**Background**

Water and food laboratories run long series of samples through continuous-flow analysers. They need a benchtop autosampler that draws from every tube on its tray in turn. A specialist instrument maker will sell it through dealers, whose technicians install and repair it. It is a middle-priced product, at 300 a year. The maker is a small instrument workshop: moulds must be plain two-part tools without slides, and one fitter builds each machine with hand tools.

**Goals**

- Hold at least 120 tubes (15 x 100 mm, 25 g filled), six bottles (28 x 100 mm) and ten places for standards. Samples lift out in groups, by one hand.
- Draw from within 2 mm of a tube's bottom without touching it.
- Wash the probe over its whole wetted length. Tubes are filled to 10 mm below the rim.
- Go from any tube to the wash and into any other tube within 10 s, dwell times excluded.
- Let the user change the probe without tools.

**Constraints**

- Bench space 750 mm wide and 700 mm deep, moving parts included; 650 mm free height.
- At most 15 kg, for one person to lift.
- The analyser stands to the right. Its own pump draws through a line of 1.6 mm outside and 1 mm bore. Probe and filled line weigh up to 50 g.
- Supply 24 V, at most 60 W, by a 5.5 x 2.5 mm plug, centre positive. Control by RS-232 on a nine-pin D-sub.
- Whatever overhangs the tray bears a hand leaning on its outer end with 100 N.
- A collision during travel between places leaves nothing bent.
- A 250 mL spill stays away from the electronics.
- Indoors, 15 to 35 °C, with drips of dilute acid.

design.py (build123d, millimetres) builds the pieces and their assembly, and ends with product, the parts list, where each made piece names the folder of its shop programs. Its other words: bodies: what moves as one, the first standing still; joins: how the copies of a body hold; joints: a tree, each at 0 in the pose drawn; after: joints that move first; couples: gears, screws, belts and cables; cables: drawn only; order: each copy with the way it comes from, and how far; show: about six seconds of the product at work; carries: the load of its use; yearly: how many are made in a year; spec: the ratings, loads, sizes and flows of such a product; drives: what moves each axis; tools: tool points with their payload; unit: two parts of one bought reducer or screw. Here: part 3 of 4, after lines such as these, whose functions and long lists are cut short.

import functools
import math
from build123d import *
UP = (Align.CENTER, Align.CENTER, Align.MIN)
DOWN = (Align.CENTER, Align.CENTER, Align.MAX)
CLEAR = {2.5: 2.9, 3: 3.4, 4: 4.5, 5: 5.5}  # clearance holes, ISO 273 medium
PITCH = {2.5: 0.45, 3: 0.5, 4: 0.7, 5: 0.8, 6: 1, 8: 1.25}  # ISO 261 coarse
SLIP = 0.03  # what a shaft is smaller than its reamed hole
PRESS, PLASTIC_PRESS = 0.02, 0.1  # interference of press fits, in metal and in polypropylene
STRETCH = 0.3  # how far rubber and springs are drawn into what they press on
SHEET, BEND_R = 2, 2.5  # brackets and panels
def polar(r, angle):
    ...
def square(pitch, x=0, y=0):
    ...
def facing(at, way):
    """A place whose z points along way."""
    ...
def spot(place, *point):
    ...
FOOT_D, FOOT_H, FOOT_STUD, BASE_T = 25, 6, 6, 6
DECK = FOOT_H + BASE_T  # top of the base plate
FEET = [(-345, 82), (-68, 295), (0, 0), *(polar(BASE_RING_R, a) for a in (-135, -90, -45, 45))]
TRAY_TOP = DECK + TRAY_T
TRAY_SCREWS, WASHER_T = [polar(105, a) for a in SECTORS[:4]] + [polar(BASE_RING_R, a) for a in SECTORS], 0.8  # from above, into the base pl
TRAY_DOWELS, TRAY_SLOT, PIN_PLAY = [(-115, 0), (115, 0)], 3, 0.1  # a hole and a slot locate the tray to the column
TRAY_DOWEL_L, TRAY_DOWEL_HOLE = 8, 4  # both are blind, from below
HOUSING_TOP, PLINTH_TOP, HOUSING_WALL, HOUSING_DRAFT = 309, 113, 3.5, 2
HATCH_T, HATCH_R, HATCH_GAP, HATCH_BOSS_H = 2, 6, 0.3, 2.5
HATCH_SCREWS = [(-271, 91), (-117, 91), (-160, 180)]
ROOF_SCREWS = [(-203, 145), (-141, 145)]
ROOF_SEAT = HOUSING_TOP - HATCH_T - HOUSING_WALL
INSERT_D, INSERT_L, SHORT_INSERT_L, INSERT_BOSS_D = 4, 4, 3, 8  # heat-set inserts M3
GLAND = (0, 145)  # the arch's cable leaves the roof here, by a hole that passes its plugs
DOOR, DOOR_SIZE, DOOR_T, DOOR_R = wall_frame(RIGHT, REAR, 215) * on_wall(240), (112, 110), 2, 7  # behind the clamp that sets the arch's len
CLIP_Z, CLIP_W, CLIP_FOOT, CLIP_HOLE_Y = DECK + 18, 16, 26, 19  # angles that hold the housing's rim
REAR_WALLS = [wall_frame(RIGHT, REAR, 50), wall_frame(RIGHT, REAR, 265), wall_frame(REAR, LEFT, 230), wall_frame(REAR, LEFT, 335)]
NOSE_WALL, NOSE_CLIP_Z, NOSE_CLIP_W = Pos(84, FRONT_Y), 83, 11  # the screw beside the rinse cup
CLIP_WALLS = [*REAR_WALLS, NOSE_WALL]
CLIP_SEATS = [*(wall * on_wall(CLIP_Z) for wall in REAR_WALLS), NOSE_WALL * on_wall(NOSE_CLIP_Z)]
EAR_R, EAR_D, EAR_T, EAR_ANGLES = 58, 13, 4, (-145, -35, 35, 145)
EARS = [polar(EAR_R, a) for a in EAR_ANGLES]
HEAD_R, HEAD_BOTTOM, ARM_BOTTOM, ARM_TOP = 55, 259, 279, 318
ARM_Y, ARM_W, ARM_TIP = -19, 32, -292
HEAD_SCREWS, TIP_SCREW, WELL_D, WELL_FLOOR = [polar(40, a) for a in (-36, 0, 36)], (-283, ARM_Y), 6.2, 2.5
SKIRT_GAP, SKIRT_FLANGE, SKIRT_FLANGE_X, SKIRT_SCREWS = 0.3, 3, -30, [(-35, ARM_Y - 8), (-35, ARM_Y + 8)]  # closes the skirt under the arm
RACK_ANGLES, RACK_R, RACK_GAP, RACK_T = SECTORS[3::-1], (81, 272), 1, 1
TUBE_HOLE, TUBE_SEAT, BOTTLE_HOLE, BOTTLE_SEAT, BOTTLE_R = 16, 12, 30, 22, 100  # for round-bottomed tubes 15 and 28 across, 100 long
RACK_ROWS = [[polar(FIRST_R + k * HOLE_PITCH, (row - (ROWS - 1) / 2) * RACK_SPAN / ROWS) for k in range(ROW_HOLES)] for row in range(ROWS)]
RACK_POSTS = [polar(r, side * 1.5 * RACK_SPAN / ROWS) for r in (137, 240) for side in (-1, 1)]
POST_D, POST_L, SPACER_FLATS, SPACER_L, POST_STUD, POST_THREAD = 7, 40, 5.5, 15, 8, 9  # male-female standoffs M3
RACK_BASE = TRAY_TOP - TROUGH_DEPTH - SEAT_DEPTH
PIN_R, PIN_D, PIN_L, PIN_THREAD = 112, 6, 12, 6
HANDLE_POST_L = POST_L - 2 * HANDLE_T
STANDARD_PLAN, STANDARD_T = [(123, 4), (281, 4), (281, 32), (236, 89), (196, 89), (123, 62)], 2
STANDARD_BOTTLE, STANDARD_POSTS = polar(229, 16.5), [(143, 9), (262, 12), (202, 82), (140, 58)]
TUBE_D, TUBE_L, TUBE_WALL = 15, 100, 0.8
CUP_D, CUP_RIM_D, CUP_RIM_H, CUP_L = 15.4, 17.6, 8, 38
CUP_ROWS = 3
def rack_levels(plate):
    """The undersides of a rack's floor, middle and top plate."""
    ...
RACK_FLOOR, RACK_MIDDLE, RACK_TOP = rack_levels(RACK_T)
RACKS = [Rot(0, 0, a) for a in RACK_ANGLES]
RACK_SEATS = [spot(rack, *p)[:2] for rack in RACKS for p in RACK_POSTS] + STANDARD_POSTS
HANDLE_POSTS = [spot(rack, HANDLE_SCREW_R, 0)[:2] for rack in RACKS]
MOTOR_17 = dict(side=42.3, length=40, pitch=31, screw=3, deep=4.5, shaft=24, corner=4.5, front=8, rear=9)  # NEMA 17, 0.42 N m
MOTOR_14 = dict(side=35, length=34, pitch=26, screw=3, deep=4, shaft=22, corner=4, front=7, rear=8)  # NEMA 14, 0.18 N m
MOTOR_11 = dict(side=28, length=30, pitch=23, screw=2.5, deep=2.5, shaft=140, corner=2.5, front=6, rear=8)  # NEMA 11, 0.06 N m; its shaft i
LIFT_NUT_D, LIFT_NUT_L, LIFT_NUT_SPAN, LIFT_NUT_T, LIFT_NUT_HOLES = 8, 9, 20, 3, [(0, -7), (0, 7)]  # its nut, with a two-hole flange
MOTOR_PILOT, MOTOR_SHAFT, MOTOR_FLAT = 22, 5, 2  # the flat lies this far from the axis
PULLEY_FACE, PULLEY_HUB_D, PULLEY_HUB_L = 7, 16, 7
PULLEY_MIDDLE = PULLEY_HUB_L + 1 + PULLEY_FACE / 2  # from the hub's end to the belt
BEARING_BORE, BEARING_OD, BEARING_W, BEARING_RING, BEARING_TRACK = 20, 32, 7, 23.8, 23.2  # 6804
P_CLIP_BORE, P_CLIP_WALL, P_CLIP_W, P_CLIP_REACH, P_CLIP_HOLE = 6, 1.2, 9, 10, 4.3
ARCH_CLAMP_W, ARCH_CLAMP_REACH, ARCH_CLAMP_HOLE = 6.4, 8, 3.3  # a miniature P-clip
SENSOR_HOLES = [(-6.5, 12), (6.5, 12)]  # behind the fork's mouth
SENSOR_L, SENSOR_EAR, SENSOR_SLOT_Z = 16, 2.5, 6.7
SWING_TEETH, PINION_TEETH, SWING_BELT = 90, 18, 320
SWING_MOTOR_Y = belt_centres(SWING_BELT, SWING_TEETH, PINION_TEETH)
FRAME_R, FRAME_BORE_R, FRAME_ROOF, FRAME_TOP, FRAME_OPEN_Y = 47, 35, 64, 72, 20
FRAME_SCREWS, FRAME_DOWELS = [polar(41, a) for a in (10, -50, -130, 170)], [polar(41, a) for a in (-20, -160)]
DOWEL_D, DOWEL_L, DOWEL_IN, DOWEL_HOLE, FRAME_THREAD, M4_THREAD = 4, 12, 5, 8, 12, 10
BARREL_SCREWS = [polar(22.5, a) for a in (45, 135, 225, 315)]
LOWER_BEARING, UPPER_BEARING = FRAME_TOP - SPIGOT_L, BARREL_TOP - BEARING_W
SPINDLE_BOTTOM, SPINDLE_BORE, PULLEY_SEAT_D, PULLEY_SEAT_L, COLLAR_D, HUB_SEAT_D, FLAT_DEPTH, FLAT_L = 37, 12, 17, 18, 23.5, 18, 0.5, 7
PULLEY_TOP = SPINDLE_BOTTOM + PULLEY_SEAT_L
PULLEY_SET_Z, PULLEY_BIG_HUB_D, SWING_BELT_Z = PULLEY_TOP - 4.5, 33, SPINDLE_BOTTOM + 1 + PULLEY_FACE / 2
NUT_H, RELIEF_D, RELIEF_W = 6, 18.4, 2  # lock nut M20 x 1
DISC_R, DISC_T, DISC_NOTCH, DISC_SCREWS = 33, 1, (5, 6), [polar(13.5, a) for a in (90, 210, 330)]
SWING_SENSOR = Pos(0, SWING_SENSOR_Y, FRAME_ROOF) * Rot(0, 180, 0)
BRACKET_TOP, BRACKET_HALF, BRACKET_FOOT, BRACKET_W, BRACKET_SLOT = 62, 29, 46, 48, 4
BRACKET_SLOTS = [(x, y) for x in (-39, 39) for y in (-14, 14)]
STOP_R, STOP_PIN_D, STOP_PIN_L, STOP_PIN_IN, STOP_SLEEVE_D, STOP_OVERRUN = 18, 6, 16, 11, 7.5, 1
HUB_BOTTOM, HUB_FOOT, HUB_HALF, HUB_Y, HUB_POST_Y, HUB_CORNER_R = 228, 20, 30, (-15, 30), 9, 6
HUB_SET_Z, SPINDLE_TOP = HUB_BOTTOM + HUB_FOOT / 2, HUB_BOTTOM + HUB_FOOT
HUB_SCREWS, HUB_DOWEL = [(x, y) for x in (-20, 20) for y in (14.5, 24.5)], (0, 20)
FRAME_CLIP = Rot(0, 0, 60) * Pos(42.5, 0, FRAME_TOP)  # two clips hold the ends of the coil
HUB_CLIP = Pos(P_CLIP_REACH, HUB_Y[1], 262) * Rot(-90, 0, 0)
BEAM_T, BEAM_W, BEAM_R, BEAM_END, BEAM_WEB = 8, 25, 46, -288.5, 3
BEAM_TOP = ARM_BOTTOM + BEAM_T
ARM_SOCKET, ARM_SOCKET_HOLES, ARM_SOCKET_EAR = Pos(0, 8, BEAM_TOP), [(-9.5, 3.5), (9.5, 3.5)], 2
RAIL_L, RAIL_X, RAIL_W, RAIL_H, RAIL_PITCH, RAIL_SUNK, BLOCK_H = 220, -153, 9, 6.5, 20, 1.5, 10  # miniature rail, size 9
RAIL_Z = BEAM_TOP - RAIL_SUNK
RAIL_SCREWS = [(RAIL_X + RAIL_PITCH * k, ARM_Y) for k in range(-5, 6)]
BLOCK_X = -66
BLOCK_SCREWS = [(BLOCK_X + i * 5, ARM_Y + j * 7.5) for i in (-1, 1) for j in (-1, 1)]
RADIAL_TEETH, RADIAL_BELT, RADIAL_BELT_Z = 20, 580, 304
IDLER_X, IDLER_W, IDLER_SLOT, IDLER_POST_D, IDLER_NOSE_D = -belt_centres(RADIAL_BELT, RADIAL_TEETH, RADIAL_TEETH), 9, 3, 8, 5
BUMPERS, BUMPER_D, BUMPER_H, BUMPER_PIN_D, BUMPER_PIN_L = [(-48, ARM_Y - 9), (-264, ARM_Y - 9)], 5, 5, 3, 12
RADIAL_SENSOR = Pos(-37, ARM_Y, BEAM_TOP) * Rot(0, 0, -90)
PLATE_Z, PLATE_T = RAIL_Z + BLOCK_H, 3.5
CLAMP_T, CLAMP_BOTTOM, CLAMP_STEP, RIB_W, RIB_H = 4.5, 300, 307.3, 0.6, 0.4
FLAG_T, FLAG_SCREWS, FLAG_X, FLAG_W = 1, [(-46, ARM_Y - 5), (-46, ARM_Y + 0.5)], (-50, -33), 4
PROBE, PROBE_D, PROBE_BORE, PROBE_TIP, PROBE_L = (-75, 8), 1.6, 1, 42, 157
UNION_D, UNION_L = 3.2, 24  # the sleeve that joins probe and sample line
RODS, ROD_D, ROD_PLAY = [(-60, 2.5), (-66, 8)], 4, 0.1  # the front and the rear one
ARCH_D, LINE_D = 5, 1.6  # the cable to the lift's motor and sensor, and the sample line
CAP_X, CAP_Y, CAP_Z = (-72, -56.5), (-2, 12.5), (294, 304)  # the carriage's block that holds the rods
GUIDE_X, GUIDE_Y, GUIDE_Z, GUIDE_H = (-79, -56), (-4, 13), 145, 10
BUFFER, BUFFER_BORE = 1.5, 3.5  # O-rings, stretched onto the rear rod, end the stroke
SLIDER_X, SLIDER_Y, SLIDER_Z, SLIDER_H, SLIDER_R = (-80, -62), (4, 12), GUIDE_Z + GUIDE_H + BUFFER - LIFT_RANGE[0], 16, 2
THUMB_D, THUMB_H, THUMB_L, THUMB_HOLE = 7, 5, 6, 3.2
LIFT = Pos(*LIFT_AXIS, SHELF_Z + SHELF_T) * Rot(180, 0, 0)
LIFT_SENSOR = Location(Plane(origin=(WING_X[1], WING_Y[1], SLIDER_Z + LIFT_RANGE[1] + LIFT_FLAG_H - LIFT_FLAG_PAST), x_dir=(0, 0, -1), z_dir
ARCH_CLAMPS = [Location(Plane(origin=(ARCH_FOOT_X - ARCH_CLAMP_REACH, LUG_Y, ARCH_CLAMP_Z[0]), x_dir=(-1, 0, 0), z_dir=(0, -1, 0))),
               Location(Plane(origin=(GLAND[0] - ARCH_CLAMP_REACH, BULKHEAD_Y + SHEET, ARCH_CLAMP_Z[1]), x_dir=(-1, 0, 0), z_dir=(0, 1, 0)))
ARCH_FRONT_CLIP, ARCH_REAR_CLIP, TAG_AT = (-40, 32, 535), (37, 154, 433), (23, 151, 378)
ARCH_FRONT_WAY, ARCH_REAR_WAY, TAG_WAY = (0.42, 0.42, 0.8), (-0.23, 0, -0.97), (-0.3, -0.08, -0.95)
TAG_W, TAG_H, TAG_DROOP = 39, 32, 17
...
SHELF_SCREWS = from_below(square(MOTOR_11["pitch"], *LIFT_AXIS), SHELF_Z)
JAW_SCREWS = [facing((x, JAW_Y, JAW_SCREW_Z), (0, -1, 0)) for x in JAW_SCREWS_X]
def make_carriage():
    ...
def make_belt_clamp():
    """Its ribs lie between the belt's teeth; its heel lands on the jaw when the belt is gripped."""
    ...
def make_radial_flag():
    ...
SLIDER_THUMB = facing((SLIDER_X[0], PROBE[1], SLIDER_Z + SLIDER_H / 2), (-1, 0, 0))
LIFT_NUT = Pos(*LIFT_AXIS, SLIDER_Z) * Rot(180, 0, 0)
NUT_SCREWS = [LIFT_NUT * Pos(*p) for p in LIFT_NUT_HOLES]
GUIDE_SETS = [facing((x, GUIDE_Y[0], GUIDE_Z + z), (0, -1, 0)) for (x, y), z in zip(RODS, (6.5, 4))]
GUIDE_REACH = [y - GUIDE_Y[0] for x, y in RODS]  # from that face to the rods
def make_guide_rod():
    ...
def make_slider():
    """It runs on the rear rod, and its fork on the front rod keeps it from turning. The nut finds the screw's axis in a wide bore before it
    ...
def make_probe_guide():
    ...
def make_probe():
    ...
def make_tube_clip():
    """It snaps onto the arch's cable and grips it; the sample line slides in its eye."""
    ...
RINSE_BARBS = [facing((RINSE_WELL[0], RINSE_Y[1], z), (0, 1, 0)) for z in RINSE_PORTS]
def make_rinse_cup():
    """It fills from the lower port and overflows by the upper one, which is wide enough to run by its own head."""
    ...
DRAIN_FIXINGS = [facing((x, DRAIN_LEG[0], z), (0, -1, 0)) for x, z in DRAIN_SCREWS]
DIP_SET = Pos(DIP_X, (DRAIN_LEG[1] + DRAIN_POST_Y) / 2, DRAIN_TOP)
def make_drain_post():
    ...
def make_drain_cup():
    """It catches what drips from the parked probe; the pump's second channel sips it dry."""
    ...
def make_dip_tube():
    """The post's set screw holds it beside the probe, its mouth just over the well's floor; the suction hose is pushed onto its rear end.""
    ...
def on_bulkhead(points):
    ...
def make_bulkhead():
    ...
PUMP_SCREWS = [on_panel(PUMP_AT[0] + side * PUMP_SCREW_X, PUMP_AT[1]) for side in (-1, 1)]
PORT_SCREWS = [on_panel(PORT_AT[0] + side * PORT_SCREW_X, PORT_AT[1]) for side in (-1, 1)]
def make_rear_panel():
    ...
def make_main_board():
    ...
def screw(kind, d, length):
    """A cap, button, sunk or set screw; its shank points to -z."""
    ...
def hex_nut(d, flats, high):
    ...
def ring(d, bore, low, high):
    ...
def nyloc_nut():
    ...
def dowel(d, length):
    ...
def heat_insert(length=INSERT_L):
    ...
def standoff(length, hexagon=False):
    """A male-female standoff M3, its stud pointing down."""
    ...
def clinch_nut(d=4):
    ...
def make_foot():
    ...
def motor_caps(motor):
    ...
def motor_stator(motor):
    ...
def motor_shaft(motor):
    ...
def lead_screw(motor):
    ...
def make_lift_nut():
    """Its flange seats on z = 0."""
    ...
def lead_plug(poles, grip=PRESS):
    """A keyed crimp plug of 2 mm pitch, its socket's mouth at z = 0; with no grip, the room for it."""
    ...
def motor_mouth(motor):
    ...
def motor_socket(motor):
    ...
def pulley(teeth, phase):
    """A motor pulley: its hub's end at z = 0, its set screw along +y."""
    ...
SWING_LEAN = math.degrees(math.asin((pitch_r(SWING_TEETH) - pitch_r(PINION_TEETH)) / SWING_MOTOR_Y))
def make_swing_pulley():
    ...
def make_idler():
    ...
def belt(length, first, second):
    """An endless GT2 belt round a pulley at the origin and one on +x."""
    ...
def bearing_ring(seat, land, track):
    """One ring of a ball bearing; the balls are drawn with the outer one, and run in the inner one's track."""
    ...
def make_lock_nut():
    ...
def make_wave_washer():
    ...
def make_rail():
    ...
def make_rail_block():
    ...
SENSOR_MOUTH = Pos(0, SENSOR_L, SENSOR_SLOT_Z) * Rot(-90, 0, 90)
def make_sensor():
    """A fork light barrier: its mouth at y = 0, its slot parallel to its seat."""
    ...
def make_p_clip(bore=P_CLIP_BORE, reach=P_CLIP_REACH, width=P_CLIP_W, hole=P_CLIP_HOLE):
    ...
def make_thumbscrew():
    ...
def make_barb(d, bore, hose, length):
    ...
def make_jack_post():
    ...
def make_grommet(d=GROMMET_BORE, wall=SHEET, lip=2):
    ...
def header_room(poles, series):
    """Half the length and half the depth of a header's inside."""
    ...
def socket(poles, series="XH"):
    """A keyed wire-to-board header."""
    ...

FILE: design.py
@functools.cache
def plug(poles, series="XH"):
    x, y = header_room(poles, series)
    top = SERIES[series]["mated"]
    with BuildPart() as housing:
        brick((-x, x), (-y - PRESS, y + PRESS), (2, top))
        brick((-0.9, 0.9), (0.1 - SERIES[series]["depth"] / 2, 0), (3.2, top))
    return housing.part


ARM_MOUTH = Pos(0, 0, ARM_SOCKET_EAR + 2.9) * Rot(-90, 0, 0)


def make_arm_socket():
    """The end of the radial motor's short lead."""
    with BuildPart() as holder:
        with BuildSketch():
            patch((-12.5, 12.5), (0, SOCKET_H), 1)
            circles(ARM_SOCKET_HOLES, 3.2)
        extrude(amount=ARM_SOCKET_EAR)
        with Locations(ARM_MOUTH):
            add(socket(4))
    return holder.part


# One rotor works both channels the same way round: they draw at their upper barbs and deliver at their lower ones.
PUMP_BARBS = {f"{channel} {end}": (-24, y, z) for channel, z in (("rinse", 12), ("drain", 24)) for end, y in (("out", -10), ("in", 10))}


def make_pump():
    with BuildPart() as pump:
        Box(42.3, 42.3, 42, align=DOWN)
        chamfer(pump.edges().filter_by(Axis.Z), 4.5)
        with BuildSketch():
            RectangleRounded(2 * PUMP_SCREW_X + 9, 50, 5)
            circles([(-PUMP_SCREW_X, 0), (PUMP_SCREW_X, 0)], CLEAR[3])
        extrude(amount=3)
        with BuildSketch():
            RectangleRounded(48, 46, 10)
        extrude(amount=32)
        with Locations(*[facing(p, (-1, 0, 0)) for p in PUMP_BARBS.values()]):
            Cylinder(1.2, 6, align=UP)
    return pump.part


def make_switch():
    with BuildPart() as switch:
        Box(21, 15, 2, align=UP)
        Box(19, 12.7, 11, align=DOWN)
        Box(7.8, 4.8, 17.1, align=DOWN)
        with BuildSketch(Plane.XZ):
            Polygon((-8.3, 2), (8.3, 2), (8.3, 5.1), (-8.3, 3.1), align=None)
        extrude(amount=5, both=True)
    return switch.part

def make_jack_body():
    with BuildPart() as body:
        Cylinder(JACK_NECK / 2, JACK_LEN, align=(Align.CENTER, Align.CENTER, Align.MAX))
        Box(JACK_NECK, JACK_FLATS, 2 * JACK_LEN, mode=Mode.INTERSECT)  # two flats
        Cylinder(JACK_FLANGE / 2, JACK_FLANGE_H, align=(Align.CENTER, Align.CENTER, Align.MIN))
        chamfer(body.edges().group_by(Axis.Z)[-1], 0.5)
        with Locations((0, 0, JACK_FLANGE_H)):
            Cylinder(JACK_MOUTH / 2, JACK_DEEP, align=(Align.CENTER, Align.CENTER, Align.MAX), mode=Mode.SUBTRACT)
    return body.part


def make_jack_metal():
    wide, thick, long = JACK_TAG
    with BuildPart() as metal:
        with Locations((0, 0, JACK_FLANGE_H - JACK_DEEP)):
            Cylinder(JACK_PIN / 2, JACK_DEEP - 1, align=(Align.CENTER, Align.CENTER, Align.MIN))
        fillet(metal.edges().group_by(Axis.Z)[-1], 0.3 * JACK_PIN)
        for x, y in JACK_TAGS:
            with Locations((x, y, -JACK_LEN - long / 2)):
                Box(wide, thick, long)
            with Locations(Location((x, y, -JACK_LEN - 0.65 * long), (90, 0, 0))):
                Cylinder(0.28 * wide, 2, mode=Mode.SUBTRACT)  # wire eye
    return metal.part


def make_jack_nut():
    with BuildPart() as nut:
        with BuildSketch(Plane.XY.offset(-SHEET)):
            RegularPolygon(JACK_NUT / 2, 6, major_radius=False, rotation=30)
            Circle(JACK_NECK / 2 + 0.02, mode=Mode.SUBTRACT)
        extrude(amount=-JACK_NUT_H)
    return nut.part


def make_lamp():
    return turned((0, -18), (4, -18), (4, 0), (5, 0), (5, 1.5), (2.5, 1.5), (1.5, 2.5), (0, 2.5))


def make_host_port():
    with BuildPart() as port:
        with BuildSketch():
            RectangleRounded(31, 12.6, 1)
            circles([(-PORT_SCREW_X, 0), (PORT_SCREW_X, 0)], PORT_HOLE)
        extrude(amount=1)
        Box(19.2, 10.8, 8, align=DOWN)
        with BuildSketch():
            add(rounded([(-7.3, -4), (7.3, -4), (8.6, 4), (-8.6, 4)], 2))
        extrude(amount=7)
    return port.part


def make_tag():
    root = ARCH_D / 2 + 0.2
    with BuildPart() as tag:
        add(ring(ARCH_D + 1, ARCH_D, -TAG_H / 2, TAG_H / 2))
        with BuildSketch(Plane.XZ):
            Polygon((root, -TAG_H / 2), (TAG_W, TAG_DROOP - TAG_H / 2), (TAG_W, TAG_DROOP + TAG_H / 2), (root, TAG_H / 2), align=None)
        extrude(amount=0.3, both=True)
    return tag.part


def make_test_tube():
    """Its round end's centre lies at the origin."""
    with BuildPart() as tube:
        for r, mode in ((TUBE_D / 2, Mode.ADD), (TUBE_D / 2 - TUBE_WALL, Mode.SUBTRACT)):
            Sphere(r, arc_size2=0, align=(Align.CENTER, Align.CENTER, Align.MAX), mode=mode)
            Cylinder(r, TUBE_L - TUBE_D / 2, align=UP, mode=mode)
    return tube.part


def make_sample_cup():
    """It hangs by its rim, at z = 0."""
    r, rim, low = CUP_D / 2, CUP_RIM_D / 2, CUP_RIM_H - CUP_L
    return turned((0, low), (2, low), (r - 0.7, low + 9), (r, 0), (rim, 0), (rim, CUP_RIM_H), (rim - 1, CUP_RIM_H), (rim - 1, 1), (r - 1, 1), (r - 1.6, low + 9.3), (1.6, low + 1), (0, low + 1))


# ================================================================ places
FLIP = Rot(180, 0, 0)
SWING_MOTOR = Pos(0, SWING_MOTOR_Y, BRACKET_TOP) * Rot(0, 180, 0)
SWING_PINION = SWING_MOTOR * Pos(0, 0, BRACKET_TOP - SWING_BELT_Z - PULLEY_MIDDLE)
RADIAL_MOTOR = Pos(0, ARM_Y, BEAM_TOP - BEAM_WEB) * Rot(0, 0, 180)
RADIAL_PULLEY = Pos(0, ARM_Y, RADIAL_BELT_Z - PULLEY_MIDDLE) * Rot(0, 0, 180)
PULLEY_SET = facing((0, MOTOR_FLAT + 5, PULLEY_HUB_L / 2), (0, 1, 0))
SWING_CASE, RADIAL_CASE, LIFT_CASE = SWING_MOTOR * Rot(0, 0, 90), RADIAL_MOTOR * Rot(0, 0, -90), LIFT * Rot(0, 0, -90)  # turned so that the sockets lie free
SENSORS = [SWING_SENSOR, RADIAL_SENSOR, LIFT_SENSOR]
MOTOR_PLUGS = [case * motor_mouth(motor) for case, motor in ((SWING_CASE, MOTOR_17), (RADIAL_CASE, MOTOR_14), (LIFT_CASE, MOTOR_11))]
SENSOR_PLUGS = [place * SENSOR_MOUTH for place in SENSORS]
CLIP_NUTS = [seat * Pos(0, 0, -HOUSING_WALL - SHEET) * FLIP for seat in CLIP_SEATS]
POSTS = [(p, RACK_T) for p in RACK_SEATS[:-len(STANDARD_POSTS)]] + [(p, STANDARD_T) for p in STANDARD_POSTS]
TUBE_Z = RACK_FLOOR + RACK_T + math.sqrt(TUBE_D ** 2 - TUBE_SEAT ** 2) / 2
CUPS = [spot(RACKS[0], *p, RACK_TOP + RACK_T) for row in RACK_ROWS[-CUP_ROWS:] for p in row]
TUBES = [spot(RACKS[-1], *p, TUBE_Z) for p in RACK_ROWS[0]]
FRONT_CLIP = Location(Plane(origin=ARCH_FRONT_CLIP, z_dir=ARCH_FRONT_WAY, x_dir=Vector(0, 1, 0).cross(Vector(ARCH_FRONT_WAY))))
REAR_CLIP = Location(Plane(origin=ARCH_REAR_CLIP, z_dir=ARCH_REAR_WAY, x_dir=Vector(0, -1, 0).cross(Vector(ARCH_REAR_WAY))))
TAG = Location(Plane(origin=TAG_AT, z_dir=TAG_WAY, x_dir=Vector(0, -1, 0).cross(Vector(TAG_WAY))))
SOCKET_AT = {name: BOARD * Pos(x, y, BOARD_T) for name, (x, y, kind) in SOCKETS.items()}


def sockets(kind):
    return [SOCKET_AT[name] for name, entry in SOCKETS.items() if entry[2] == kind]


def sunk_in(place, depth):
    return place * Pos(0, 0, -depth)


if __name__ == "__main__":
    rack_plate_part, rack_floor, standards, handle, rod, clip = make_rack_plate(), make_rack_floor(), make_standards_plate(), make_rack_handle(), make_guide_rod(), make_housing_clip()
    rack_foot, pin, foot, cup, tube = make_rack_foot(), make_rack_pin(), make_foot(), make_sample_cup(), make_test_tube()
    tube_clip, grommet = make_tube_clip(), make_grommet()
    assembly = Compound(children=[
        Location() * make_base_plate(),  # Base plate-1
        *[place * foot for place in from_top(FEET, FOOT_H)],  # Foot
        Location() * make_tray(),  # Tray-1
        *[place * screw("button", 4, 16) for place in from_top(TRAY_SCREWS, TRAY_TOP + WASHER_T)],  # Tray screw
        *[place * ring(9, 4.3, 0, WASHER_T) for place in from_top(TRAY_SCREWS, TRAY_TOP)],  # Tray washer
        *[place * dowel(DOWEL_D, TRAY_DOWEL_L) for place in from_top(TRAY_DOWELS, DECK - DOWEL_IN)],  # Tray dowel
        Location() * make_housing(),  # Housing-1
        *[wall * clip for wall in REAR_WALLS],  # Housing clip
        NOSE_WALL * make_nose_clip(),  # Nose clip-1
        *[place * clinch_nut() for place in CLIP_NUTS],  # Clip nut
        *[wall * Pos(0, CLIP_HOLE_Y, DECK + SHEET) * screw("button", 4, 8) for wall in CLIP_WALLS],  # Clip screw
        *[seat * screw("button", 4, 8) for seat in CLIP_SEATS[len(HOSE_CLIPS):]],  # Housing screw
        *[place * make_p_clip(HOSE_CLIP_BORE) for place in HOSE_CLIPS],  # Hose holder
        *[place * Pos(0, 0, 2 * P_CLIP_WALL) * screw("button", 4, 10) for place in HOSE_CLIPS],  # Holder screw
        *[place * screw("sunk", 4, 8) for place in ROOF_HOLES],  # Roof screw
        *[place * heat_insert() for place in from_top(HATCH_SCREWS, HOUSING_TOP - HATCH_T)],  # Hatch insert
        Pos(0, 0, HOUSING_TOP - HATCH_T) * make_hatch(),  # Hatch-1
        *[place * screw("button", 3, 6) for place in from_top(HATCH_SCREWS, HOUSING_TOP)],  # Hatch screw
        *[place * heat_insert(SHORT_INSERT_L) for place in DOOR_HOLES],  # Door insert
        DOOR * make_service_door(),  # Service door-1
        *[place * Pos(0, 0, DOOR_T) * screw("button", 3, 6) for place in DOOR_HOLES],  # Door screw
        Location() * make_column_shell(),  # Column shell-1
        *[place * screw("button", 4, 10) for place in from_top(EARS, DECK + EAR_T)],  # Shell screw
        Location() * make_column_frame(),  # Column frame-1
        *[place * dowel(DOWEL_D, DOWEL_L) for place in from_top(FRAME_DOWELS, DECK - DOWEL_IN)],  # Frame dowel
        *[place * screw("button", 5, 16) for place in from_below(FRAME_SCREWS, FOOT_H)],  # Frame screw
        Location() * make_bearing_barrel(),  # Bearing barrel-1
        *[place * screw("cap", 4, 16) for place in from_below(BARREL_SCREWS, FRAME_ROOF)],  # Barrel screw
        *[Pos(0, 0, z) * bearing_ring(BEARING_OD, BEARING_RING + 0.4, BEARING_TRACK + 0.04) for z in (LOWER_BEARING, UPPER_BEARING)],  # Bearing outer ring
        *[Pos(0, 0, z) * bearing_ring(BEARING_BORE, BEARING_RING, BEARING_TRACK) for z in (LOWER_BEARING, UPPER_BEARING)],  # Bearing inner ring
        Pos(0, 0, LOWER_BEARING + BEARING_W) * make_wave_washer(),  # Wave washer-1
        Location() * make_spindle(),  # Spindle-1
        Pos(0, 0, LOWER_BEARING + BEARING_W) * make_bearing_sleeve(),  # Bearing sleeve-1
        Pos(0, 0, LOWER_BEARING - NUT_H) * make_lock_nut(),  # Lock nut-1
        Location() * make_swing_pulley(),  # Swing pulley-1
        facing((0, FLAT_DEPTH - PULLEY_SEAT_D / 2 - 8, PULLEY_SET_Z), (0, -1, 0)) * screw("set", 4, 8),  # Pulley set screw-1
        Pos(0, 0, PULLEY_TOP) * make_index_disc(),  # Index disc-1
        *[place * screw("button", 3, 6) for place in from_top(DISC_SCREWS, PULLEY_TOP + DISC_T)],  # Disc screw
        *[place * make_sensor() for place in SENSORS],  # Home sensor
        *[place * Pos(*p, SENSOR_EAR) * screw("button", 3, 10) for place in SENSORS for p in SENSOR_HOLES],  # Sensor screw
        *[place * lead_plug(3) for place in SENSOR_PLUGS],  # Sensor plug
        *[place * lead_plug(6) for place in MOTOR_PLUGS],  # Stepper plug
        *[place * make_p_clip() for place in (FRAME_CLIP, HUB_CLIP)],  # Cable clip
        *[place * Pos(0, 0, 2 * P_CLIP_WALL) * screw("button", 4, 8) for place in (FRAME_CLIP, HUB_CLIP)],  # Cable clip screw
        Pos(0, SWING_MOTOR_Y) * make_swing_bracket(),  # Swing bracket-1
        *[Pos(x, SWING_MOTOR_Y + y, DECK + SHEET) * screw("button", 4, 8) for x, y in BRACKET_SLOTS],  # Bracket screw
        SWING_CASE * motor_caps(MOTOR_17),  # Swing motor caps-1
        SWING_CASE * motor_stator(MOTOR_17),  # Swing motor stator-1
        SWING_CASE * motor_socket(MOTOR_17),  # Swing motor socket-1
        SWING_MOTOR * motor_shaft(MOTOR_17),  # Swing motor shaft-1
        *[SWING_MOTOR * Pos(*p, SHEET) * screw("cap", 3, 6) for p in square(MOTOR_17["pitch"])],  # Motor screw
        SWING_PINION * pulley(PINION_TEETH, SWING_LEAN + 180 / PINION_TEETH),  # Swing pinion-1
        *[place * PULLEY_SET * screw("set", 3, 5) for place in (SWING_PINION, RADIAL_PULLEY)],  # Pinion set screw
        Pos(0, 0, SWING_BELT_Z) * Rot(0, 0, 90) * belt(SWING_BELT, SWING_TEETH, PINION_TEETH),  # Swing belt-1
        Location() * make_arm_hub(),  # Arm hub-1
        facing((0, FLAT_DEPTH - HUB_SEAT_D / 2 - 6, HUB_SET_Z), (0, -1, 0)) * screw("set", 4, 6),  # Hub set screw-1
        HUB_CLAMP * screw("cap", 5, 25),  # Hub clamp screw-1
        Pos(0, STOP_R, HUB_BOTTOM + STOP_PIN_IN - STOP_PIN_L) * dowel(STOP_PIN_D, STOP_PIN_L),  # Stop pin-1
        Pos(0, STOP_R, HUB_BOTTOM + STOP_PIN_IN - STOP_PIN_L) * ring(STOP_SLEEVE_D, STOP_PIN_D - STRETCH, 0, STOP_PIN_L - STOP_PIN_IN),  # Stop sleeve-1
        Pos(*HUB_DOWEL, ARM_BOTTOM - DOWEL_L / 2) * dowel(DOWEL_D, DOWEL_L),  # Hub dowel-1
        Location() * make_arm_beam(),  # Arm beam-1
        *[place * screw("cap", 4, 16) for place in from_top(HUB_SCREWS, BEAM_TOP)],  # Hub screw
        Pos(RAIL_X, ARM_Y, RAIL_Z) * make_rail(),  # Rail-1
        *[place * screw("cap", 3, 8) for place in from_top(RAIL_SCREWS, RAIL_Z + 3)],  # Rail screw
        Pos(BLOCK_X, ARM_Y, RAIL_Z) * make_rail_block(),  # Rail block-1
        *[place * dowel(BUMPER_PIN_D, BUMPER_PIN_L) for place in from_top(BUMPERS, BEAM_TOP + BUMPER_H - BUMPER_PIN_L)],  # Bumper pin
        *[place * ring(BUMPER_D, BUMPER_PIN_D - STRETCH, 0, BUMPER_H) for place in from_top(BUMPERS, BEAM_TOP)],  # Bumper
        ARM_SOCKET * make_arm_socket(),  # Arm socket-1
        *[ARM_SOCKET * place * screw("button", 3, 8) for place in from_top(ARM_SOCKET_HOLES, ARM_SOCKET_EAR)],  # Socket screw
        ARM_SOCKET * ARM_MOUTH * plug(4),  # Arm plug-1
        RADIAL_CASE * motor_caps(MOTOR_14),  # Radial motor caps-1
        RADIAL_CASE * motor_stator(MOTOR_14),  # Radial motor stator-1
        RADIAL_CASE * motor_socket(MOTOR_14),  # Radial motor socket-1
        RADIAL_MOTOR * motor_shaft(MOTOR_14),  # Radial motor shaft-1
        *[RADIAL_MOTOR * Pos(*p, BEAM_WEB) * screw("cap", 3, 6) for p in square(MOTOR_14["pitch"])],  # Radial motor screw
        RADIAL_PULLEY * pulley(RADIAL_TEETH, 90 + 180 / RADIAL_TEETH),  # Radial pulley-1
        Pos(IDLER_X, ARM_Y, BEAM_TOP) * make_idler_post(),  # Idler post-1
        Pos(IDLER_X, ARM_Y, RADIAL_BELT_Z) * make_idler(),  # Idler-1
        Pos(IDLER_X, ARM_Y, RADIAL_BELT_Z) * ring(IDLER_NOSE_D, 3.05, -IDLER_W / 2, IDLER_W / 2),  # Idler bearing-1
        Pos(IDLER_X, ARM_Y, ARM_BOTTOM) * FLIP * screw("button", 3, 35),  # Idler screw-1
        Pos(IDLER_X, ARM_Y, RADIAL_BELT_Z + IDLER_W / 2) * nyloc_nut(),  # Idler nut-1
        Pos(IDLER_X, ARM_Y, RADIAL_BELT_Z) * belt(RADIAL_BELT, RADIAL_TEETH, RADIAL_TEETH),  # Radial belt-1
        Location() * make_arm_cover(),  # Arm cover-1
        Location() * make_skirt_insert(),  # Skirt insert-1
        *[place * screw("button", 3, 8) for place in from_below(SKIRT_SCREWS, ARM_BOTTOM - SKIRT_FLANGE)],  # Skirt screw
        Pos(*TIP_SCREW, BEAM_TOP) * FLIP * heat_insert(),  # Cover insert-1
        Pos(*TIP_SCREW, ARM_BOTTOM) * FLIP * screw("button", 3, 12),  # Tip screw-1
        *[place * screw("cap", 3, 8) for place in from_top(HEAD_SCREWS, BEAM_TOP + WELL_FLOOR)],  # Head screw
        Location() * make_carriage(),  # Carriage-1
        *[place * screw("sunk", 3, 6) for place in from_top(BLOCK_SCREWS, PLATE_Z + PLATE_T)],  # Block screw
        Location() * make_belt_clamp(),  # Belt clamp-1
        *[place * Pos(0, 0, CLAMP_T) * screw("cap", 3, 8) for place in JAW_SCREWS],  # Clamp screw
        Pos(0, 0, PLATE_Z - FLAG_T) * make_radial_flag(),  # Radial flag-1
        *[place * screw("button", 2.5, 4) for place in from_below(FLAG_SCREWS, PLATE_Z - FLAG_T)],  # Flag screw
        *[place * rod for place in from_top(RODS, GUIDE_Z)],  # Guide rod
        *[sunk_in(place, depth - (ROD_D - SLIP) / 2 - 4) * screw("set", 3, 4) for place, depth in zip(CAP_SETS, CAP_REACH)],  # Rod set screw
        Location() * make_probe_guide(),  # Probe guide-1
        sunk_in(GUIDE_SETS[0], GUIDE_REACH[0] - (ROD_D - SLIP) / 2 - 5) * screw("button", 3, 5),  # Guide set screw-1
        sunk_in(GUIDE_SETS[1], GUIDE_REACH[1] - (ROD_D - SLIP) / 2 - 12) * screw("button", 3, 12),  # Long guide set screw-1
        Location() * make_slider(),  # Slider-1
        *[Pos(*RODS[1], z) * Torus((BUFFER_BORE + BUFFER) / 2, BUFFER / 2) for z in (GUIDE_Z + GUIDE_H + BUFFER / 2, CAP_Z[0] - BUFFER / 2)],  # Buffer ring
        LIFT_CASE * motor_caps(MOTOR_11),  # Lift motor caps-1
        LIFT_CASE * motor_stator(MOTOR_11),  # Lift motor stator-1
        LIFT_CASE * motor_socket(MOTOR_11),  # Lift motor socket-1
        LIFT * lead_screw(MOTOR_11),  # Lift motor lead screw-1
        *[place * screw("button", 2.5, 5) for place in SHELF_SCREWS],  # Shelf screw
        LIFT_NUT * make_lift_nut(),  # Lift nut-1
        *[place * Pos(0, 0, LIFT_NUT_T) * screw("button", 2.5, 8) for place in NUT_SCREWS],  # Slider screw
        Pos(*PROBE, PROBE_TIP) * make_probe(),  # Probe-1
        Pos(*PROBE, PROBE_TIP + PROBE_L) * ring(UNION_D, PROBE_D - STRETCH, -UNION_L / 2, UNION_L / 2),  # Line union-1
        SLIDER_THUMB * heat_insert(),  # Thumb insert-1
        sunk_in(SLIDER_THUMB, PROBE[0] - SLIDER_X[0] - PROBE_D / 2 - THUMB_L) * make_thumbscrew(),  # Thumbscrew-1
        *[place * make_p_clip(ARCH_D, ARCH_CLAMP_REACH, ARCH_CLAMP_W, ARCH_CLAMP_HOLE) for place in ARCH_CLAMPS],  # Arch clamp
        *[place * Pos(0, 0, 2 * P_CLIP_WALL) * screw("button", 3, 8) for place in ARCH_CLAMPS],  # Arch screw
        sunk_in(ARCH_CLAMPS[1], SHEET) * FLIP * clinch_nut(3),  # Arch nut-1
        Pos(*GLAND, HOUSING_TOP) * make_grommet(ARCH_D, HOUSING_WALL, lip=1),  # Roof grommet-1
        *[place * tube_clip for place in (FRONT_CLIP, REAR_CLIP)],  # Tube clip
        TAG * make_tag(),  # Tag-1
        Location() * make_bulkhead(),  # Bulkhead-1
        *[place * screw("button", 4, 8) for place in from_top(BULKHEAD_SCREWS, DECK + SHEET)],  # Bulkhead screw
        *[place * clinch_nut() for place in from_below(ROOF_SCREWS, ROOF_SEAT - SHEET)],  # Roof nut
        *[place * grommet for place in on_bulkhead(GROMMETS)],  # Grommet
        *[BOARD * Pos(*p, -STANDOFF_L) * ring(STANDOFF_D, 3, 0, STANDOFF_L) for p in BOARD_SCREWS],  # Standoff
        BOARD * make_main_board(),  # Main board-1
        *[BOARD * place * screw("button", 3, 6) for place in from_top(BOARD_SCREWS, BOARD_T)],  # Board screw
        *[place * socket(*SOCKET_KINDS["Host"]) for place in sockets("Host")],  # Host socket
        *[place * socket(*SOCKET_KINDS["Motor"]) for place in sockets("Motor")],  # Motor socket
        *[place * socket(*SOCKET_KINDS["Signal"]) for place in sockets("Signal")],  # Signal socket
        *[place * socket(*SOCKET_KINDS["Power"]) for place in sockets("Power")],  # Power socket
        *[place * socket(*SOCKET_KINDS["Lamp"]) for place in sockets("Lamp")],  # Lamp socket
        *[place * plug(*SOCKET_KINDS["Host"]) for place in sockets("Host")],  # Host plug
        *[place * plug(*SOCKET_KINDS["Motor"]) for place in sockets("Motor")],  # Motor plug
        *[place * plug(*SOCKET_KINDS["Signal"]) for place in sockets("Signal")],  # Signal plug
        *[place * plug(*SOCKET_KINDS["Power"]) for place in sockets("Power")],  # Power plug
        *[place * plug(*SOCKET_KINDS["Lamp"]) for place in sockets("Lamp")],  # Lamp plug
        PANEL * make_rear_panel(),  # Rear panel-1
        *[PANEL * place * screw("button", 4, 8) for place in from_top(PANEL_SCREWS, DECK + SHEET)],  # Panel screw
        PANEL * on_panel(*PUMP_AT) * make_pump(),  # Rinse pump-1
        *[PANEL * place * Pos(0, 0, 3) * screw("button", 3, 10) for place in PUMP_SCREWS],  # Pump screw
        *[PANEL * sunk_in(place, SHEET) * FLIP * nyloc_nut() for place in PUMP_SCREWS],  # Pump nut
        PANEL * on_panel(*SWITCH_AT) * make_switch(),  # Power switch-1
        PANEL * on_panel(*JACK_AT) * make_jack_body(),  # Power jack-1
        PANEL * on_panel(*JACK_AT) * make_jack_metal(),  # Jack contacts-1
        PANEL * on_panel(*JACK_AT) * make_jack_nut(),  # Jack nut-1
        PANEL * on_panel(*LAMP_AT) * make_lamp(),  # Power lamp-1
        PANEL * on_panel(*LAMP_AT) * Pos(0, 0, -SHEET - 2) * hex_nut(8, 10, 2),  # Lamp nut-1
        PANEL * on_panel(*PORT_AT) * make_host_port(),  # Host port-1
        *[PANEL * place * Pos(0, 0, 1) * make_jack_post() for place in PORT_SCREWS],  # Jack post
        *[PANEL * sunk_in(place, SHEET) * Rot(180, 0, 90) * hex_nut(3, 5.5, 2.4) for place in PORT_SCREWS],  # Port nut
        Location() * make_rinse_cup(),  # Rinse cup-1
        RINSE_BARBS[0] * make_barb(**FEED_BARB),  # Feed barb-1
        RINSE_BARBS[1] * make_barb(**OVERFLOW_BARB),  # Overflow barb-1
        Location() * make_drain_post(),  # Drain post-1
        Location() * make_drain_cup(),  # Drain cup-1
        *[place * screw("button", 3, 12) for place in DRAIN_FIXINGS],  # Drain screw
        Location() * make_dip_tube(),  # Dip tube-1

        sunk_in(DIP_SET, DRAIN_TOP - DIP_Z - DIP_D / 2 - 16) * screw("set", 3, 16),  # Dip set screw-1
        *[place * dowel(DOWEL_D, STATION_PIN_L) for place in from_top(STATION_PINS, TRAY_TOP - STATION_PIN_IN)],  # Station pin
        *[rack * Pos(0, 0, RACK_FLOOR) * rack_floor for rack in RACKS],  # Rack floor
        *[rack * Pos(0, 0, z) * rack_plate_part for rack in RACKS for z in (RACK_MIDDLE, RACK_TOP)],  # Rack plate
        *[rack * handle for rack in RACKS],  # Rack handle
        *[place * standoff(HANDLE_POST_L) for place in from_top(HANDLE_POSTS, RACK_MIDDLE + RACK_T)],  # Handle post
        *[place * screw("button", 3, 12) for place in from_top(HANDLE_POSTS, RACK_TOP + RACK_T)],  # Handle screw
        *[place * nyloc_nut() for place in from_below(HANDLE_POSTS, RACK_FLOOR)],  # Handle nut
        *[rack * Pos(PIN_R, 0, RACK_TOP + RACK_T) * pin for rack in RACKS],  # Rack pin
        *[rack * Pos(PIN_R, 0, RACK_TOP) * FLIP * screw("button", 3, 6) for rack in RACKS],  # Pin screw
        Pos(0, 0, RACK_FLOOR) * make_standards_floor(),  # Standards floor-1
        *[Pos(0, 0, z) * standards for z in rack_levels(STANDARD_T)[1:]],  # Standards plate
        *[Pos(*p, RACK_BASE) * rack_foot for p, t in POSTS],  # Rack foot
        *[Pos(*p, RACK_FLOOR + t) * standoff(SPACER_L, True) for p, t in POSTS + [(p, RACK_T) for p in HANDLE_POSTS]],  # Rack spacer
        *[Pos(*p, rack_levels(t)[1] + t) * standoff(POST_L) for p, t in POSTS],  # Rack post
        *[Pos(*p, rack_levels(t)[2] + t) * screw("button", 3, 6) for p, t in POSTS],  # Post screw
        *[Pos(*p) * tube for p in TUBES],  # Test tube
        *[Pos(*p) * cup for p in CUPS],  # Sample cup
    ])


# ================================================================ product
def copies(name, last=1, first=1):
    return [f"{name}-{k}" for k in range(first, last + 1)]


def made(name, material, finish, **more):
    return {name: {"folder": name.lower().replace(" ", "_"), "material": material, "finish": finish, **more}}


def unit(name, material, finish, grams, **more):
    return {"bought": name, "material": material, "finish": finish, "grams": grams, **more}


def thread(d, start, end, male=False, pitch=None):
    return {"male": male, "d": d, "pitch": pitch or PITCH[d], "from": list(start), "to": list(end)}


def stepper(axis, name, motor, caps, stator, shaft=("shaft", 4), finish="aluminium"):
    threads = [thread(motor["screw"], (*p, 0), (*p, -motor["deep"])) for p in square(motor["pitch"])]
    return {f"{axis} motor caps": unit(name, "die-cast aluminium", finish, caps, threads=threads), f"{axis} motor stator": unit(name, "laminated steel", "black paint", stator),
            f"{axis} motor socket": unit(name, "PA66", "white plastic", 0.5), f"{axis} motor {shaft[0]}": unit(name, "stainless steel 303", "ground steel", shaft[1])}


def motor_parts(axis, shaft="shaft"):
    return [f"{axis} motor {part}-1" for part in ("caps", "stator", "socket", shaft)]


def put(names, way, travel, **more):
    """One step of the assembly; way points to where the pieces come from."""
    return {"put": [names] if isinstance(names, str) else names, "from": [round(v, 5) for v in way], "travel": travel, **more}


def out_of(place):
    return tuple(Plane(place).z_dir)


def group(name, first, *steps):
    return {"group": name, "steps": [{"put": [first] if isinstance(first, str) else first}, *steps]}


ABOVE, BELOW, FORE, AFT, PORTSIDE, STARBOARD = (0, 0, 1), (0, 0, -1), (0, -1, 0), (0, 1, 0), (-1, 0, 0), (1, 0, 0)
OUTWARD = out_of(PANEL * on_panel(0, 0))
INWARD = tuple(-v for v in OUTWARD)
ALUMINIUM, SHEET_ALUMINIUM, STAINLESS, FREE_STAINLESS, ACETAL = "aluminium 6061-T6", "aluminium 5052-H32", "stainless steel 304", "stainless steel 303", "acetal (POM)"
NEMA_17, NEMA_14 = "NEMA stepper motor 17, 42 x 40, D shaft 5, 0.42 N m, 1 A", "NEMA stepper motor 14, 35 x 34, D shaft 5, 0.18 N m, 1 A"
NEMA_11 = "lead screw stepper motor NEMA 11, 28 x 30, 0.06 N m, 1 A, screw 5 x 10, 140 long, with acetal nut"  # four starts, PTFE-coated: it runs dry
RAIL, IDLER = "profile rail and carriage miniature 9, standard, 220 long, 1.86 kN", "idler pulley GT2, 20 teeth, on ball bearings, bore 3"  # stainless, as they run over open samples
LAMP, JACK = "panel indicator lamp 8 mm, LED, 24 V DC, green", "DC barrel socket, panel 5.5 x 2.5, M12, 24 V 5 A"
BEARING = "deep groove ball bearing 6804-2Z C3, 20 x 32 x 7, 2.3 kN"  # clearance C3, as both rings of the upper one are pressed
PULLEY_THREAD = [thread(3, (0, MOTOR_SHAFT / 2, PULLEY_HUB_L / 2), (0, PULLEY_HUB_D / 2, PULLEY_HUB_L / 2))]
STANDARD_PARTS = {
    "ISO7380 M2.5x4": ["Flag screw"], "ISO7380 M2.5x5": ["Shelf screw"], "ISO7380 M2.5x8": ["Slider screw"],
    "ISO7380 M3x5": ["Guide set screw"], "ISO7380 M3x6": ["Hatch screw", "Door screw", "Disc screw", "Board screw", "Pin screw", "Post screw"],
    "ISO7380 M3x8": ["Socket screw", "Skirt screw", "Arch screw"], "ISO7380 M3x10": ["Sensor screw", "Pump screw"],
    "ISO7380 M3x12": ["Tip screw", "Drain screw", "Handle screw", "Long guide set screw"], "ISO7380 M3x35": ["Idler screw"],
    "ISO7380 M4x8": ["Clip screw", "Housing screw", "Bracket screw", "Bulkhead screw", "Panel screw", "Cable clip screw"],
    "ISO7380 M4x10": ["Shell screw", "Holder screw"], "ISO7380 M4x16": ["Tray screw"], "ISO7380 M5x16": ["Frame screw"],
    "ISO4762 M3x6": ["Motor screw", "Radial motor screw"], "ISO4762 M3x8": ["Rail screw", "Head screw", "Clamp screw"],
    "ISO4762 M4x16": ["Barrel screw", "Hub screw"], "ISO4762 M5x25": ["Hub clamp screw"],
    "ISO10642 M3x6": ["Block screw"], "ISO10642 M4x8": ["Roof screw"],
    "ISO4026 M3x4": ["Rod set screw"], "ISO4026 M3x5": ["Pinion set screw"], "ISO4026 M3x16": ["Dip set screw"],
    "ISO4026 M4x6": ["Hub set screw"], "ISO4026 M4x8": ["Pulley set screw"],
    "ISO10511 M3": ["Idler nut", "Pump nut", "Handle nut"], "ISO4032 M3": ["Port nut"], "ISO7089 M4": ["Tray washer"],
    "ISO2338 3x12": ["Bumper pin"], "ISO2338 4x8": ["Tray dowel"], "ISO2338 4x12": ["Frame dowel", "Hub dowel"], "ISO2338 4x30": ["Station pin"], "ISO2338 6x16": ["Stop pin"],
    "INSERT M3x3": ["Door insert"], "INSERT M3x4": ["Hatch insert", "Cover insert", "Thumb insert"], "CLINCH M3": ["Arch nut"], "CLINCH M4": ["Roof nut", "Clip nut"], "STANDOFF M3x10": ["Standoff"],
    "ORING 3.5x1.5": ["Buffer ring"], "SWITCH rocker": ["Power switch"],
}
A2 = {"material": STAINLESS, "finish": "stainless steel"}  # screws, nuts and pins stand near acids
SERIES_AMPS, SERIES_GRAMS = {"XH": 3, "PH": 2}, {"XH": 0.4, "PH": 0.15}
PIECES = {
    **made("Base plate", SHEET_ALUMINIUM, "black paint"), **made("Tray", "PP", "black plastic"),
    **made("Housing", "ABS", "#e6e4df plastic"), **made("Hatch", "acrylic", "#4a4a4c plastic"), **made("Service door", "ABS", "#e6e4df plastic"),
    **made("Housing clip", SHEET_ALUMINIUM, "aluminium"), **made("Nose clip", SHEET_ALUMINIUM, "aluminium"),
    **made("Column shell", "ABS", "#e6e4df plastic"), **made("Arm cover", "ABS", "#1c1c1e plastic"), **made("Skirt insert", "PA12", "#1c1c1e plastic"),
    **made("Column frame", ALUMINIUM, "aluminium"), **made("Bearing barrel", ALUMINIUM, "aluminium"),
    **made("Spindle", FREE_STAINLESS, "stainless steel", threads=[thread(BEARING_BORE, (0, 0, PULLEY_TOP), (0, 0, LOWER_BEARING - RELIEF_W / 2), True, 1)]),
    **made("Bearing sleeve", ALUMINIUM, "aluminium"), **made("Index disc", STAINLESS, "stainless steel"), **made("Swing bracket", STAINLESS, "stainless steel"),
    **made("Arm hub", ALUMINIUM, "aluminium"), **made("Arm beam", ALUMINIUM, "black anodised"), **made("Idler post", FREE_STAINLESS, "stainless steel"),
    **made("Carriage", ALUMINIUM, "black anodised"),
    **made("Belt clamp", ALUMINIUM, "aluminium"), **made("Radial flag", STAINLESS, "stainless steel"),
    **made("Guide rod", "stainless spring steel 301", "ground steel"), **made("Probe", "stainless steel 316", "stainless steel"),
    **made("Slider", ACETAL, "black plastic"), **made("Probe guide", ACETAL, "white plastic"),  # PEEK where acids are sampled
    **made("Tube clip", "PA12", "black plastic"), **made("Bulkhead", SHEET_ALUMINIUM, "aluminium"),
    **made("Main board", "FR4", "green plastic"), **made("Rear panel", STAINLESS, "stainless steel"),
    **made("Rinse cup", "PP", "#dfe3de plastic"), **made("Drain post", "PP", "black plastic"), **made("Drain cup", "PP", "black plastic"),
    **made("Dip tube", "stainless steel 316", "stainless steel"),
    **made("Rack floor", STAINLESS, "stainless steel"), **made("Rack plate", STAINLESS, "stainless steel"), **made("Rack handle", STAINLESS, "stainless steel"),
    **made("Rack pin", FREE_STAINLESS, "stainless steel"), **made("Rack foot", ACETAL, "black plastic"),
    **made("Standards floor", SHEET_ALUMINIUM, "black anodised"), **made("Standards plate", SHEET_ALUMINIUM, "black anodised"),
    **{name: {"bought": size, **(A2 if size.startswith("ISO") else {})} for size, names in STANDARD_PARTS.items() for name in names},
    "Foot": unit("rubber foot with stud 25 x 6, M6 x 6", "rubber", "black rubber", 8, threads=[thread(6, (0, 0, 0), (0, 0, BASE_T), True)]),
    **{name: unit(f"male-female standoff M3 x {length} + {POST_STUD}, {section}, stainless", FREE_STAINLESS, "stainless steel", grams,
                  threads=[thread(3, (0, 0, 0), (0, 0, -POST_STUD), True), thread(3, (0, 0, length), (0, 0, length - POST_THREAD))])
       for name, length, section, grams in (("Rack spacer", SPACER_L, "hexagon 5.5", 3), ("Rack post", POST_L, "round 7", 12), ("Handle post", round(HANDLE_POST_L), "round 7", 10.5))},
    "Bearing outer ring": unit(BEARING, "bearing steel", "ground steel", 11), "Bearing inner ring": unit(BEARING, "bearing steel", "ground steel", 7.1),
    "Wave washer": unit("wave spring washer for bearing 6201, 31.6 x 26.4 x 0.4, 50 N", "spring steel", "bright steel", 0.7, flexible=True),
    "Lock nut": unit("slotted shaft lock nut M20x1, self-locking", "steel", "bright steel", 19, threads=[thread(BEARING_BORE, (0, 0, 0), (0, 0, NUT_H), pitch=1)]),
    "Swing pulley": unit("timing pulley GT2, 90 teeth, 6 mm belt, bore 17", "aluminium 6061", "aluminium", 72,  # bored and tapped by its supplier
                         threads=[thread(4, (0, -PULLEY_SEAT_D / 2, PULLEY_SET_Z), (0, -PULLEY_BIG_HUB_D / 2, PULLEY_SET_Z)), *(thread(3, (*p, PULLEY_TOP), (*p, PULLEY_TOP - 7)) for p in DISC_SCREWS)]),
    "Swing pinion": unit("timing pulley GT2, 18 teeth, 6 mm belt, bore 5", "aluminium 6061", "aluminium", 5.5, threads=PULLEY_THREAD),
    "Radial pulley": unit("timing pulley GT2, 20 teeth, 6 mm belt, bore 5", "aluminium 6061", "aluminium", 6, threads=PULLEY_THREAD),
    "Idler": unit(IDLER, "aluminium 6061", "aluminium", 3.5), "Idler bearing": unit(IDLER, "stainless steel 440C", "ground steel", 1),
    "Swing belt": unit("timing belt round-tooth 2 mm, 6 wide, endless, 320 long, 160 teeth", "rubber", "black rubber", 2.4, flexible=True),
    "Radial belt": unit("timing belt round-tooth 2 mm, 6 wide, endless, 580 long, 290 teeth", "rubber", "black rubber", 4.3, flexible=True),
    **stepper("Swing", NEMA_17, MOTOR_17, 53, 223), **stepper("Radial", NEMA_14, MOTOR_14, 33, 133),
    **stepper("Lift", NEMA_11, MOTOR_11, 19, 80, ("lead screw", 18), "black paint"), "Lift nut": unit(NEMA_11, ACETAL, "black plastic", 0.7),
    "Rail": unit(RAIL, "stainless steel 440C", "ground steel", 84),
    "Rail block": unit(RAIL, "stainless steel 440C", "ground steel", 16, threads=[thread(3, (x - BLOCK_X, y - ARM_Y, BLOCK_H), (x - BLOCK_X, y - ARM_Y, BLOCK_H - 3)) for x, y in BLOCK_SCREWS]),
    "Home sensor": unit("fork photo sensor 5 to 24 V 15 mA, NPN, slot 6 mm, with socket", "PBT", "black plastic", 3),
    "Sensor plug": unit("JST PH crimp plug, 3 poles, 2 A", "PA66", "white plastic", 0.2), "Stepper plug": unit("JST PH crimp plug, 6 poles, 2 A", "PA66", "white plastic", 0.3),
    "Bumper": unit("NBR rubber sleeve for a 3 mm pin, 5 across", "rubber NBR", "black rubber", 0.1), "Stop sleeve": unit("NBR rubber sleeve for a 6 mm pin, 7.5 across", "rubber NBR", "black rubber", 0.1),
    "Line union": unit("TPE sleeve for 1.6 mm tube, 24 long", "TPE", "white plastic", 0.2),
    "Thumbscrew": unit("knurled nylon thumbscrew M3 x 6, head 7", "PA6", "black plastic", 0.4, threads=[thread(3, (0, 0, 0), (0, 0, -THUMB_L), True)]),
    "Arm socket": unit("wire-to-wire socket with mounting ears, 4 poles, 2.5 mm pitch, 3 A", "PA66", "white plastic", 0.7), "Arm plug": unit("JST XH crimp plug, 4 poles, 3 A", "PA66", "white plastic", 0.4),
    "Cable clip": unit("nylon cable clamp, loop 6 mm, band 9 wide, hole 4.3", "PA66", "white plastic", 0.7),
    "Hose holder": unit("nylon P-clip, loop 6.4 mm, band 9 wide, hole 4.3", "PA66", "white plastic", 0.7),
    "Arch clamp": unit("nylon P-clip, loop 5 mm, band 6.4 wide, hole 3.3", "PA66", "black plastic", 0.4),
    "Tag": unit("cable flag tag 39 x 32", "polyester", "#c03a3a plastic", 1),
    "Grommet": unit("rubber grommet for a 16 mm hole, 16 x 12, 2 mm panel", "rubber", "black rubber", 1.5),
    "Roof grommet": unit("slit rubber grommet for a 16 mm hole, 16 x 5, 3.5 mm panel", "rubber", "black rubber", 2.1),
    **{f"{kind} socket": unit(f"JST {series} header, {poles} poles, {SERIES_AMPS[series]} A", "PA66", "white plastic", SERIES_GRAMS[series]) for kind, (poles, series) in SOCKET_KINDS.items()},
    **{f"{kind} plug": unit(f"JST {series} crimp plug, {poles} poles, {SERIES_AMPS[series]} A", "PA66", "white plastic", SERIES_GRAMS[series]) for kind, (poles, series) in SOCKET_KINDS.items()},
    "Rinse pump": unit("peristaltic pump, two channels, with stepper motor 24 V 10 W", "steel and PPS", "dark grey plastic", 390),
    "Power jack": unit(JACK, "pa6, glass-filled", "black plastic", 2.01, threads=[thread(JACK_NECK, (0, 0, -JACK_LEN), (0, 0, 0), True, 1)]),
    "Jack contacts": unit(JACK, "brass, nickel-plated", "nickel", 0.55),
    "Jack nut": unit(JACK, "brass, nickel-plated", "nickel", 2.07, threads=[thread(JACK_NECK, (0, 0, -SHEET - JACK_NUT_H), (0, 0, -SHEET), pitch=1)]),
    "Power lamp": unit(LAMP, "brass, nickel-plated", "nickel", 4.6, threads=[thread(8, (0, 0, 0), (0, 0, -16), True, 0.75)]),
    "Lamp nut": unit("panel nut M8x0.75", "brass, nickel-plated", "nickel", 0.6, threads=[thread(8, (0, 0, 0), (0, 0, 2), pitch=0.75)]),
    "Host port": unit("D-sub 9 socket for RS-232, solder cups", "steel and PBT", "nickel", 6),
    "Jack post": unit("D-sub jack post, 4-40 inside, stud M3 x 6", "brass, nickel-plated", "nickel", 0.9, threads=[thread(3, (0, 0, 0), (0, 0, -6), True)]),
    **{name: unit(f"polypropylene hose barb M{barb['d']}, hose {barb['hose']} mm", "PP", "white plastic", grams, threads=[thread(barb["d"], (0, 0, 0), (0, 0, -BARB_THREAD), True)])
       for name, barb, grams in (("Feed barb", FEED_BARB, 0.3), ("Overflow barb", OVERFLOW_BARB, 0.8))},
    "Test tube": unit("test tube 15 x 100", "glass", "clear", 9, prop=True), "Sample cup": unit("sample cup 4 mL", "PS", "clear", 1.6, prop=True),
}


def rack_steps(name, floor, middle, top, k, handle=True):
    """Each standoff's stud locates the plate under it, and is screwed home before the next plate goes on."""
    each = lambda piece: copies(piece, k * len(RACK_POSTS), (k - 1) * len(RACK_POSTS) + 1)
    spacer, nut, post = [[copy] * handle for copy in (f"Rack spacer-{len(POSTS) + k}", f"Handle nut-{k}", f"Handle post-{k}")]
    closing = [put(f"Rack handle-{k}", (*polar(1, RACK_ANGLES[k - 1]), 0), 40), put(f"Handle screw-{k}", ABOVE, 40)] if handle else []
    return [group(name, floor, put(each("Rack spacer") + spacer, ABOVE, 20), put(each("Rack foot") + nut, BELOW, 20), put(middle, ABOVE, 20),
                  put(each("Rack post") + post, ABOVE, 20), put(top, ABOVE, 20), put(each("Post screw"), ABOVE, 12), *closing), put(f"@{name}", ABOVE, 120)]


def rack_order(k):
    top = group(f"rack top {k}", f"Rack plate-{2 * k}", put(f"Rack pin-{k}", ABOVE, 15), put(f"Pin screw-{k}", BELOW, 12))
    return [top, *rack_steps(f"rack {k}", f"Rack floor-{k}", f"Rack plate-{2 * k - 1}", f"@rack top {k}", k)]


BASE_PINS, TRAY_PINS = [*copies("Frame dowel", 2), *copies("Tray dowel", 2)], copies("Station pin", len(STATION_PINS))
WALL_CLIPS = [*copies("Housing clip", len(REAR_WALLS)), "Nose clip-1"]
# Set screws and the screws of the drives and racks go in with a removable thread locker that is safe on plastics; the barbs with PTFE tape.
# "wound": an endless belt is laid round its pulleys and then tightened in its slots
# The upper bearing is pressed onto the spindle by its inner ring, and then into the barrel by its outer ring.
# The arm's cords are laid and clipped before the column shell goes on; their plugs stand above the hub, and go in on top of the beam.
# The arch's cable is plugged into the board and clamped to the bulkhead; its free end is drawn up through the roof as the housing is lowered.
# The lift's nut is run onto its screw, and is screwed to the slider while this stands at the top.
ORDER = [
    {"put": ["Base plate-1"]}, put(copies("Foot", len(FEET)), BELOW, 15), put(BASE_PINS, ABOVE, 15),
    group("pulley", "Swing pulley-1", put("Index disc-1", ABOVE, 10), put(copies("Disc screw", 3), ABOVE, 12)),
    group("spindle", "Spindle-1", put(["Bearing outer ring-2", "Bearing inner ring-2"], BELOW, 190)),
    group("column", "Bearing barrel-1", put("@spindle", ABOVE, 200), put("Bearing sleeve-1", BELOW, 190),
          put("Wave washer-1", BELOW, 50), put(["Bearing outer ring-1", "Bearing inner ring-1"], BELOW, 50), put("Lock nut-1", BELOW, 40),
          put("Column frame-1", BELOW, 50), put(copies("Barrel screw", 4), BELOW, 70), put("@pulley", BELOW, 60),
          put("Pulley set screw-1", FORE, 45), put("Home sensor-1", AFT, 25), put(copies("Sensor screw", 2), BELOW, 60), put("Sensor plug-1", AFT, 10)),
    put("@column", ABOVE, 20), put(copies("Frame screw", 4), BELOW, 25),
    group("swing drive", "Swing bracket-1", put(motor_parts("Swing"), ABOVE, 35), put(copies("Motor screw", 4), BELOW, 55),
          put("Swing pinion-1", BELOW, 50), put("Pinion set screw-1", AFT, 30)),
    put("@swing drive", ABOVE, 20), {"put": ["Swing belt-1"], "in_place": "wound"}, put(copies("Bracket screw", 4), ABOVE, 100),
    put("Stepper plug-1", out_of(MOTOR_PLUGS[0]), 10), put("Cable clip-1", ABOVE, 10), put("Cable clip screw-1", ABOVE, 12),
    group("hub", "Arm hub-1", put("Stop pin-1", BELOW, 15), put("Stop sleeve-1", BELOW, 15), put("Hub dowel-1", ABOVE, 15)),
    put("@hub", ABOVE, 50), put("Hub set screw-1", FORE, 15), put("Hub clamp screw-1", FORE, 30), put("Cable clip-2", AFT, 15), put("Cable clip screw-2", AFT, 15),
    put("Column shell-1", ABOVE, 290), put(copies("Shell screw", 4), ABOVE, 15),
    group("tray", "Tray-1", put(TRAY_PINS, ABOVE, 15)),
    put("@tray", ABOVE, 290), put(copies("Tray washer", len(TRAY_SCREWS)), ABOVE, 10), put(copies("Tray screw", len(TRAY_SCREWS)), ABOVE, 25),
    group("board", "Main board-1", *(put(copies(f"{kind} socket", len(sockets(kind))), FORE, 10) for kind in SOCKET_KINDS)),
    group("bulkhead", "Bulkhead-1", put(copies("Roof nut", 2), BELOW, 10), put(copies("Standoff", 4), AFT, 15), put(copies("Grommet", 2), FORE, 15),
          put("Arch nut-1", FORE, 10), put("Arch clamp-2", AFT, 15), put("Arch screw-2", AFT, 15),
          put("@board", FORE, 15), put(copies("Board screw", 4), FORE, 15)),
    put("@bulkhead", ABOVE, 120), put(copies("Bulkhead screw", 3), ABOVE, 15),
    group("panel", "Rear panel-1", put("Rinse pump-1", OUTWARD, 50), put(copies("Pump screw", 2), OUTWARD, 40), put(copies("Pump nut", 2), INWARD, 45), put("Power switch-1", OUTWARD, 25),
          put(["Power jack-1", "Jack contacts-1"], OUTWARD, 25), put("Jack nut-1", INWARD, 20), put("Power lamp-1", OUTWARD, 25), put("Lamp nut-1", INWARD, 25),
          put("Host port-1", OUTWARD, 15), put(copies("Jack post", 2), OUTWARD, 15), put(copies("Port nut", 2), INWARD, 15)),
    put("@panel", ABOVE, 20), put(copies("Panel screw", 2), ABOVE, 120),
    *(put(copies(f"{kind} plug", len(sockets(kind))), FORE, 15) for kind in SOCKET_KINDS),
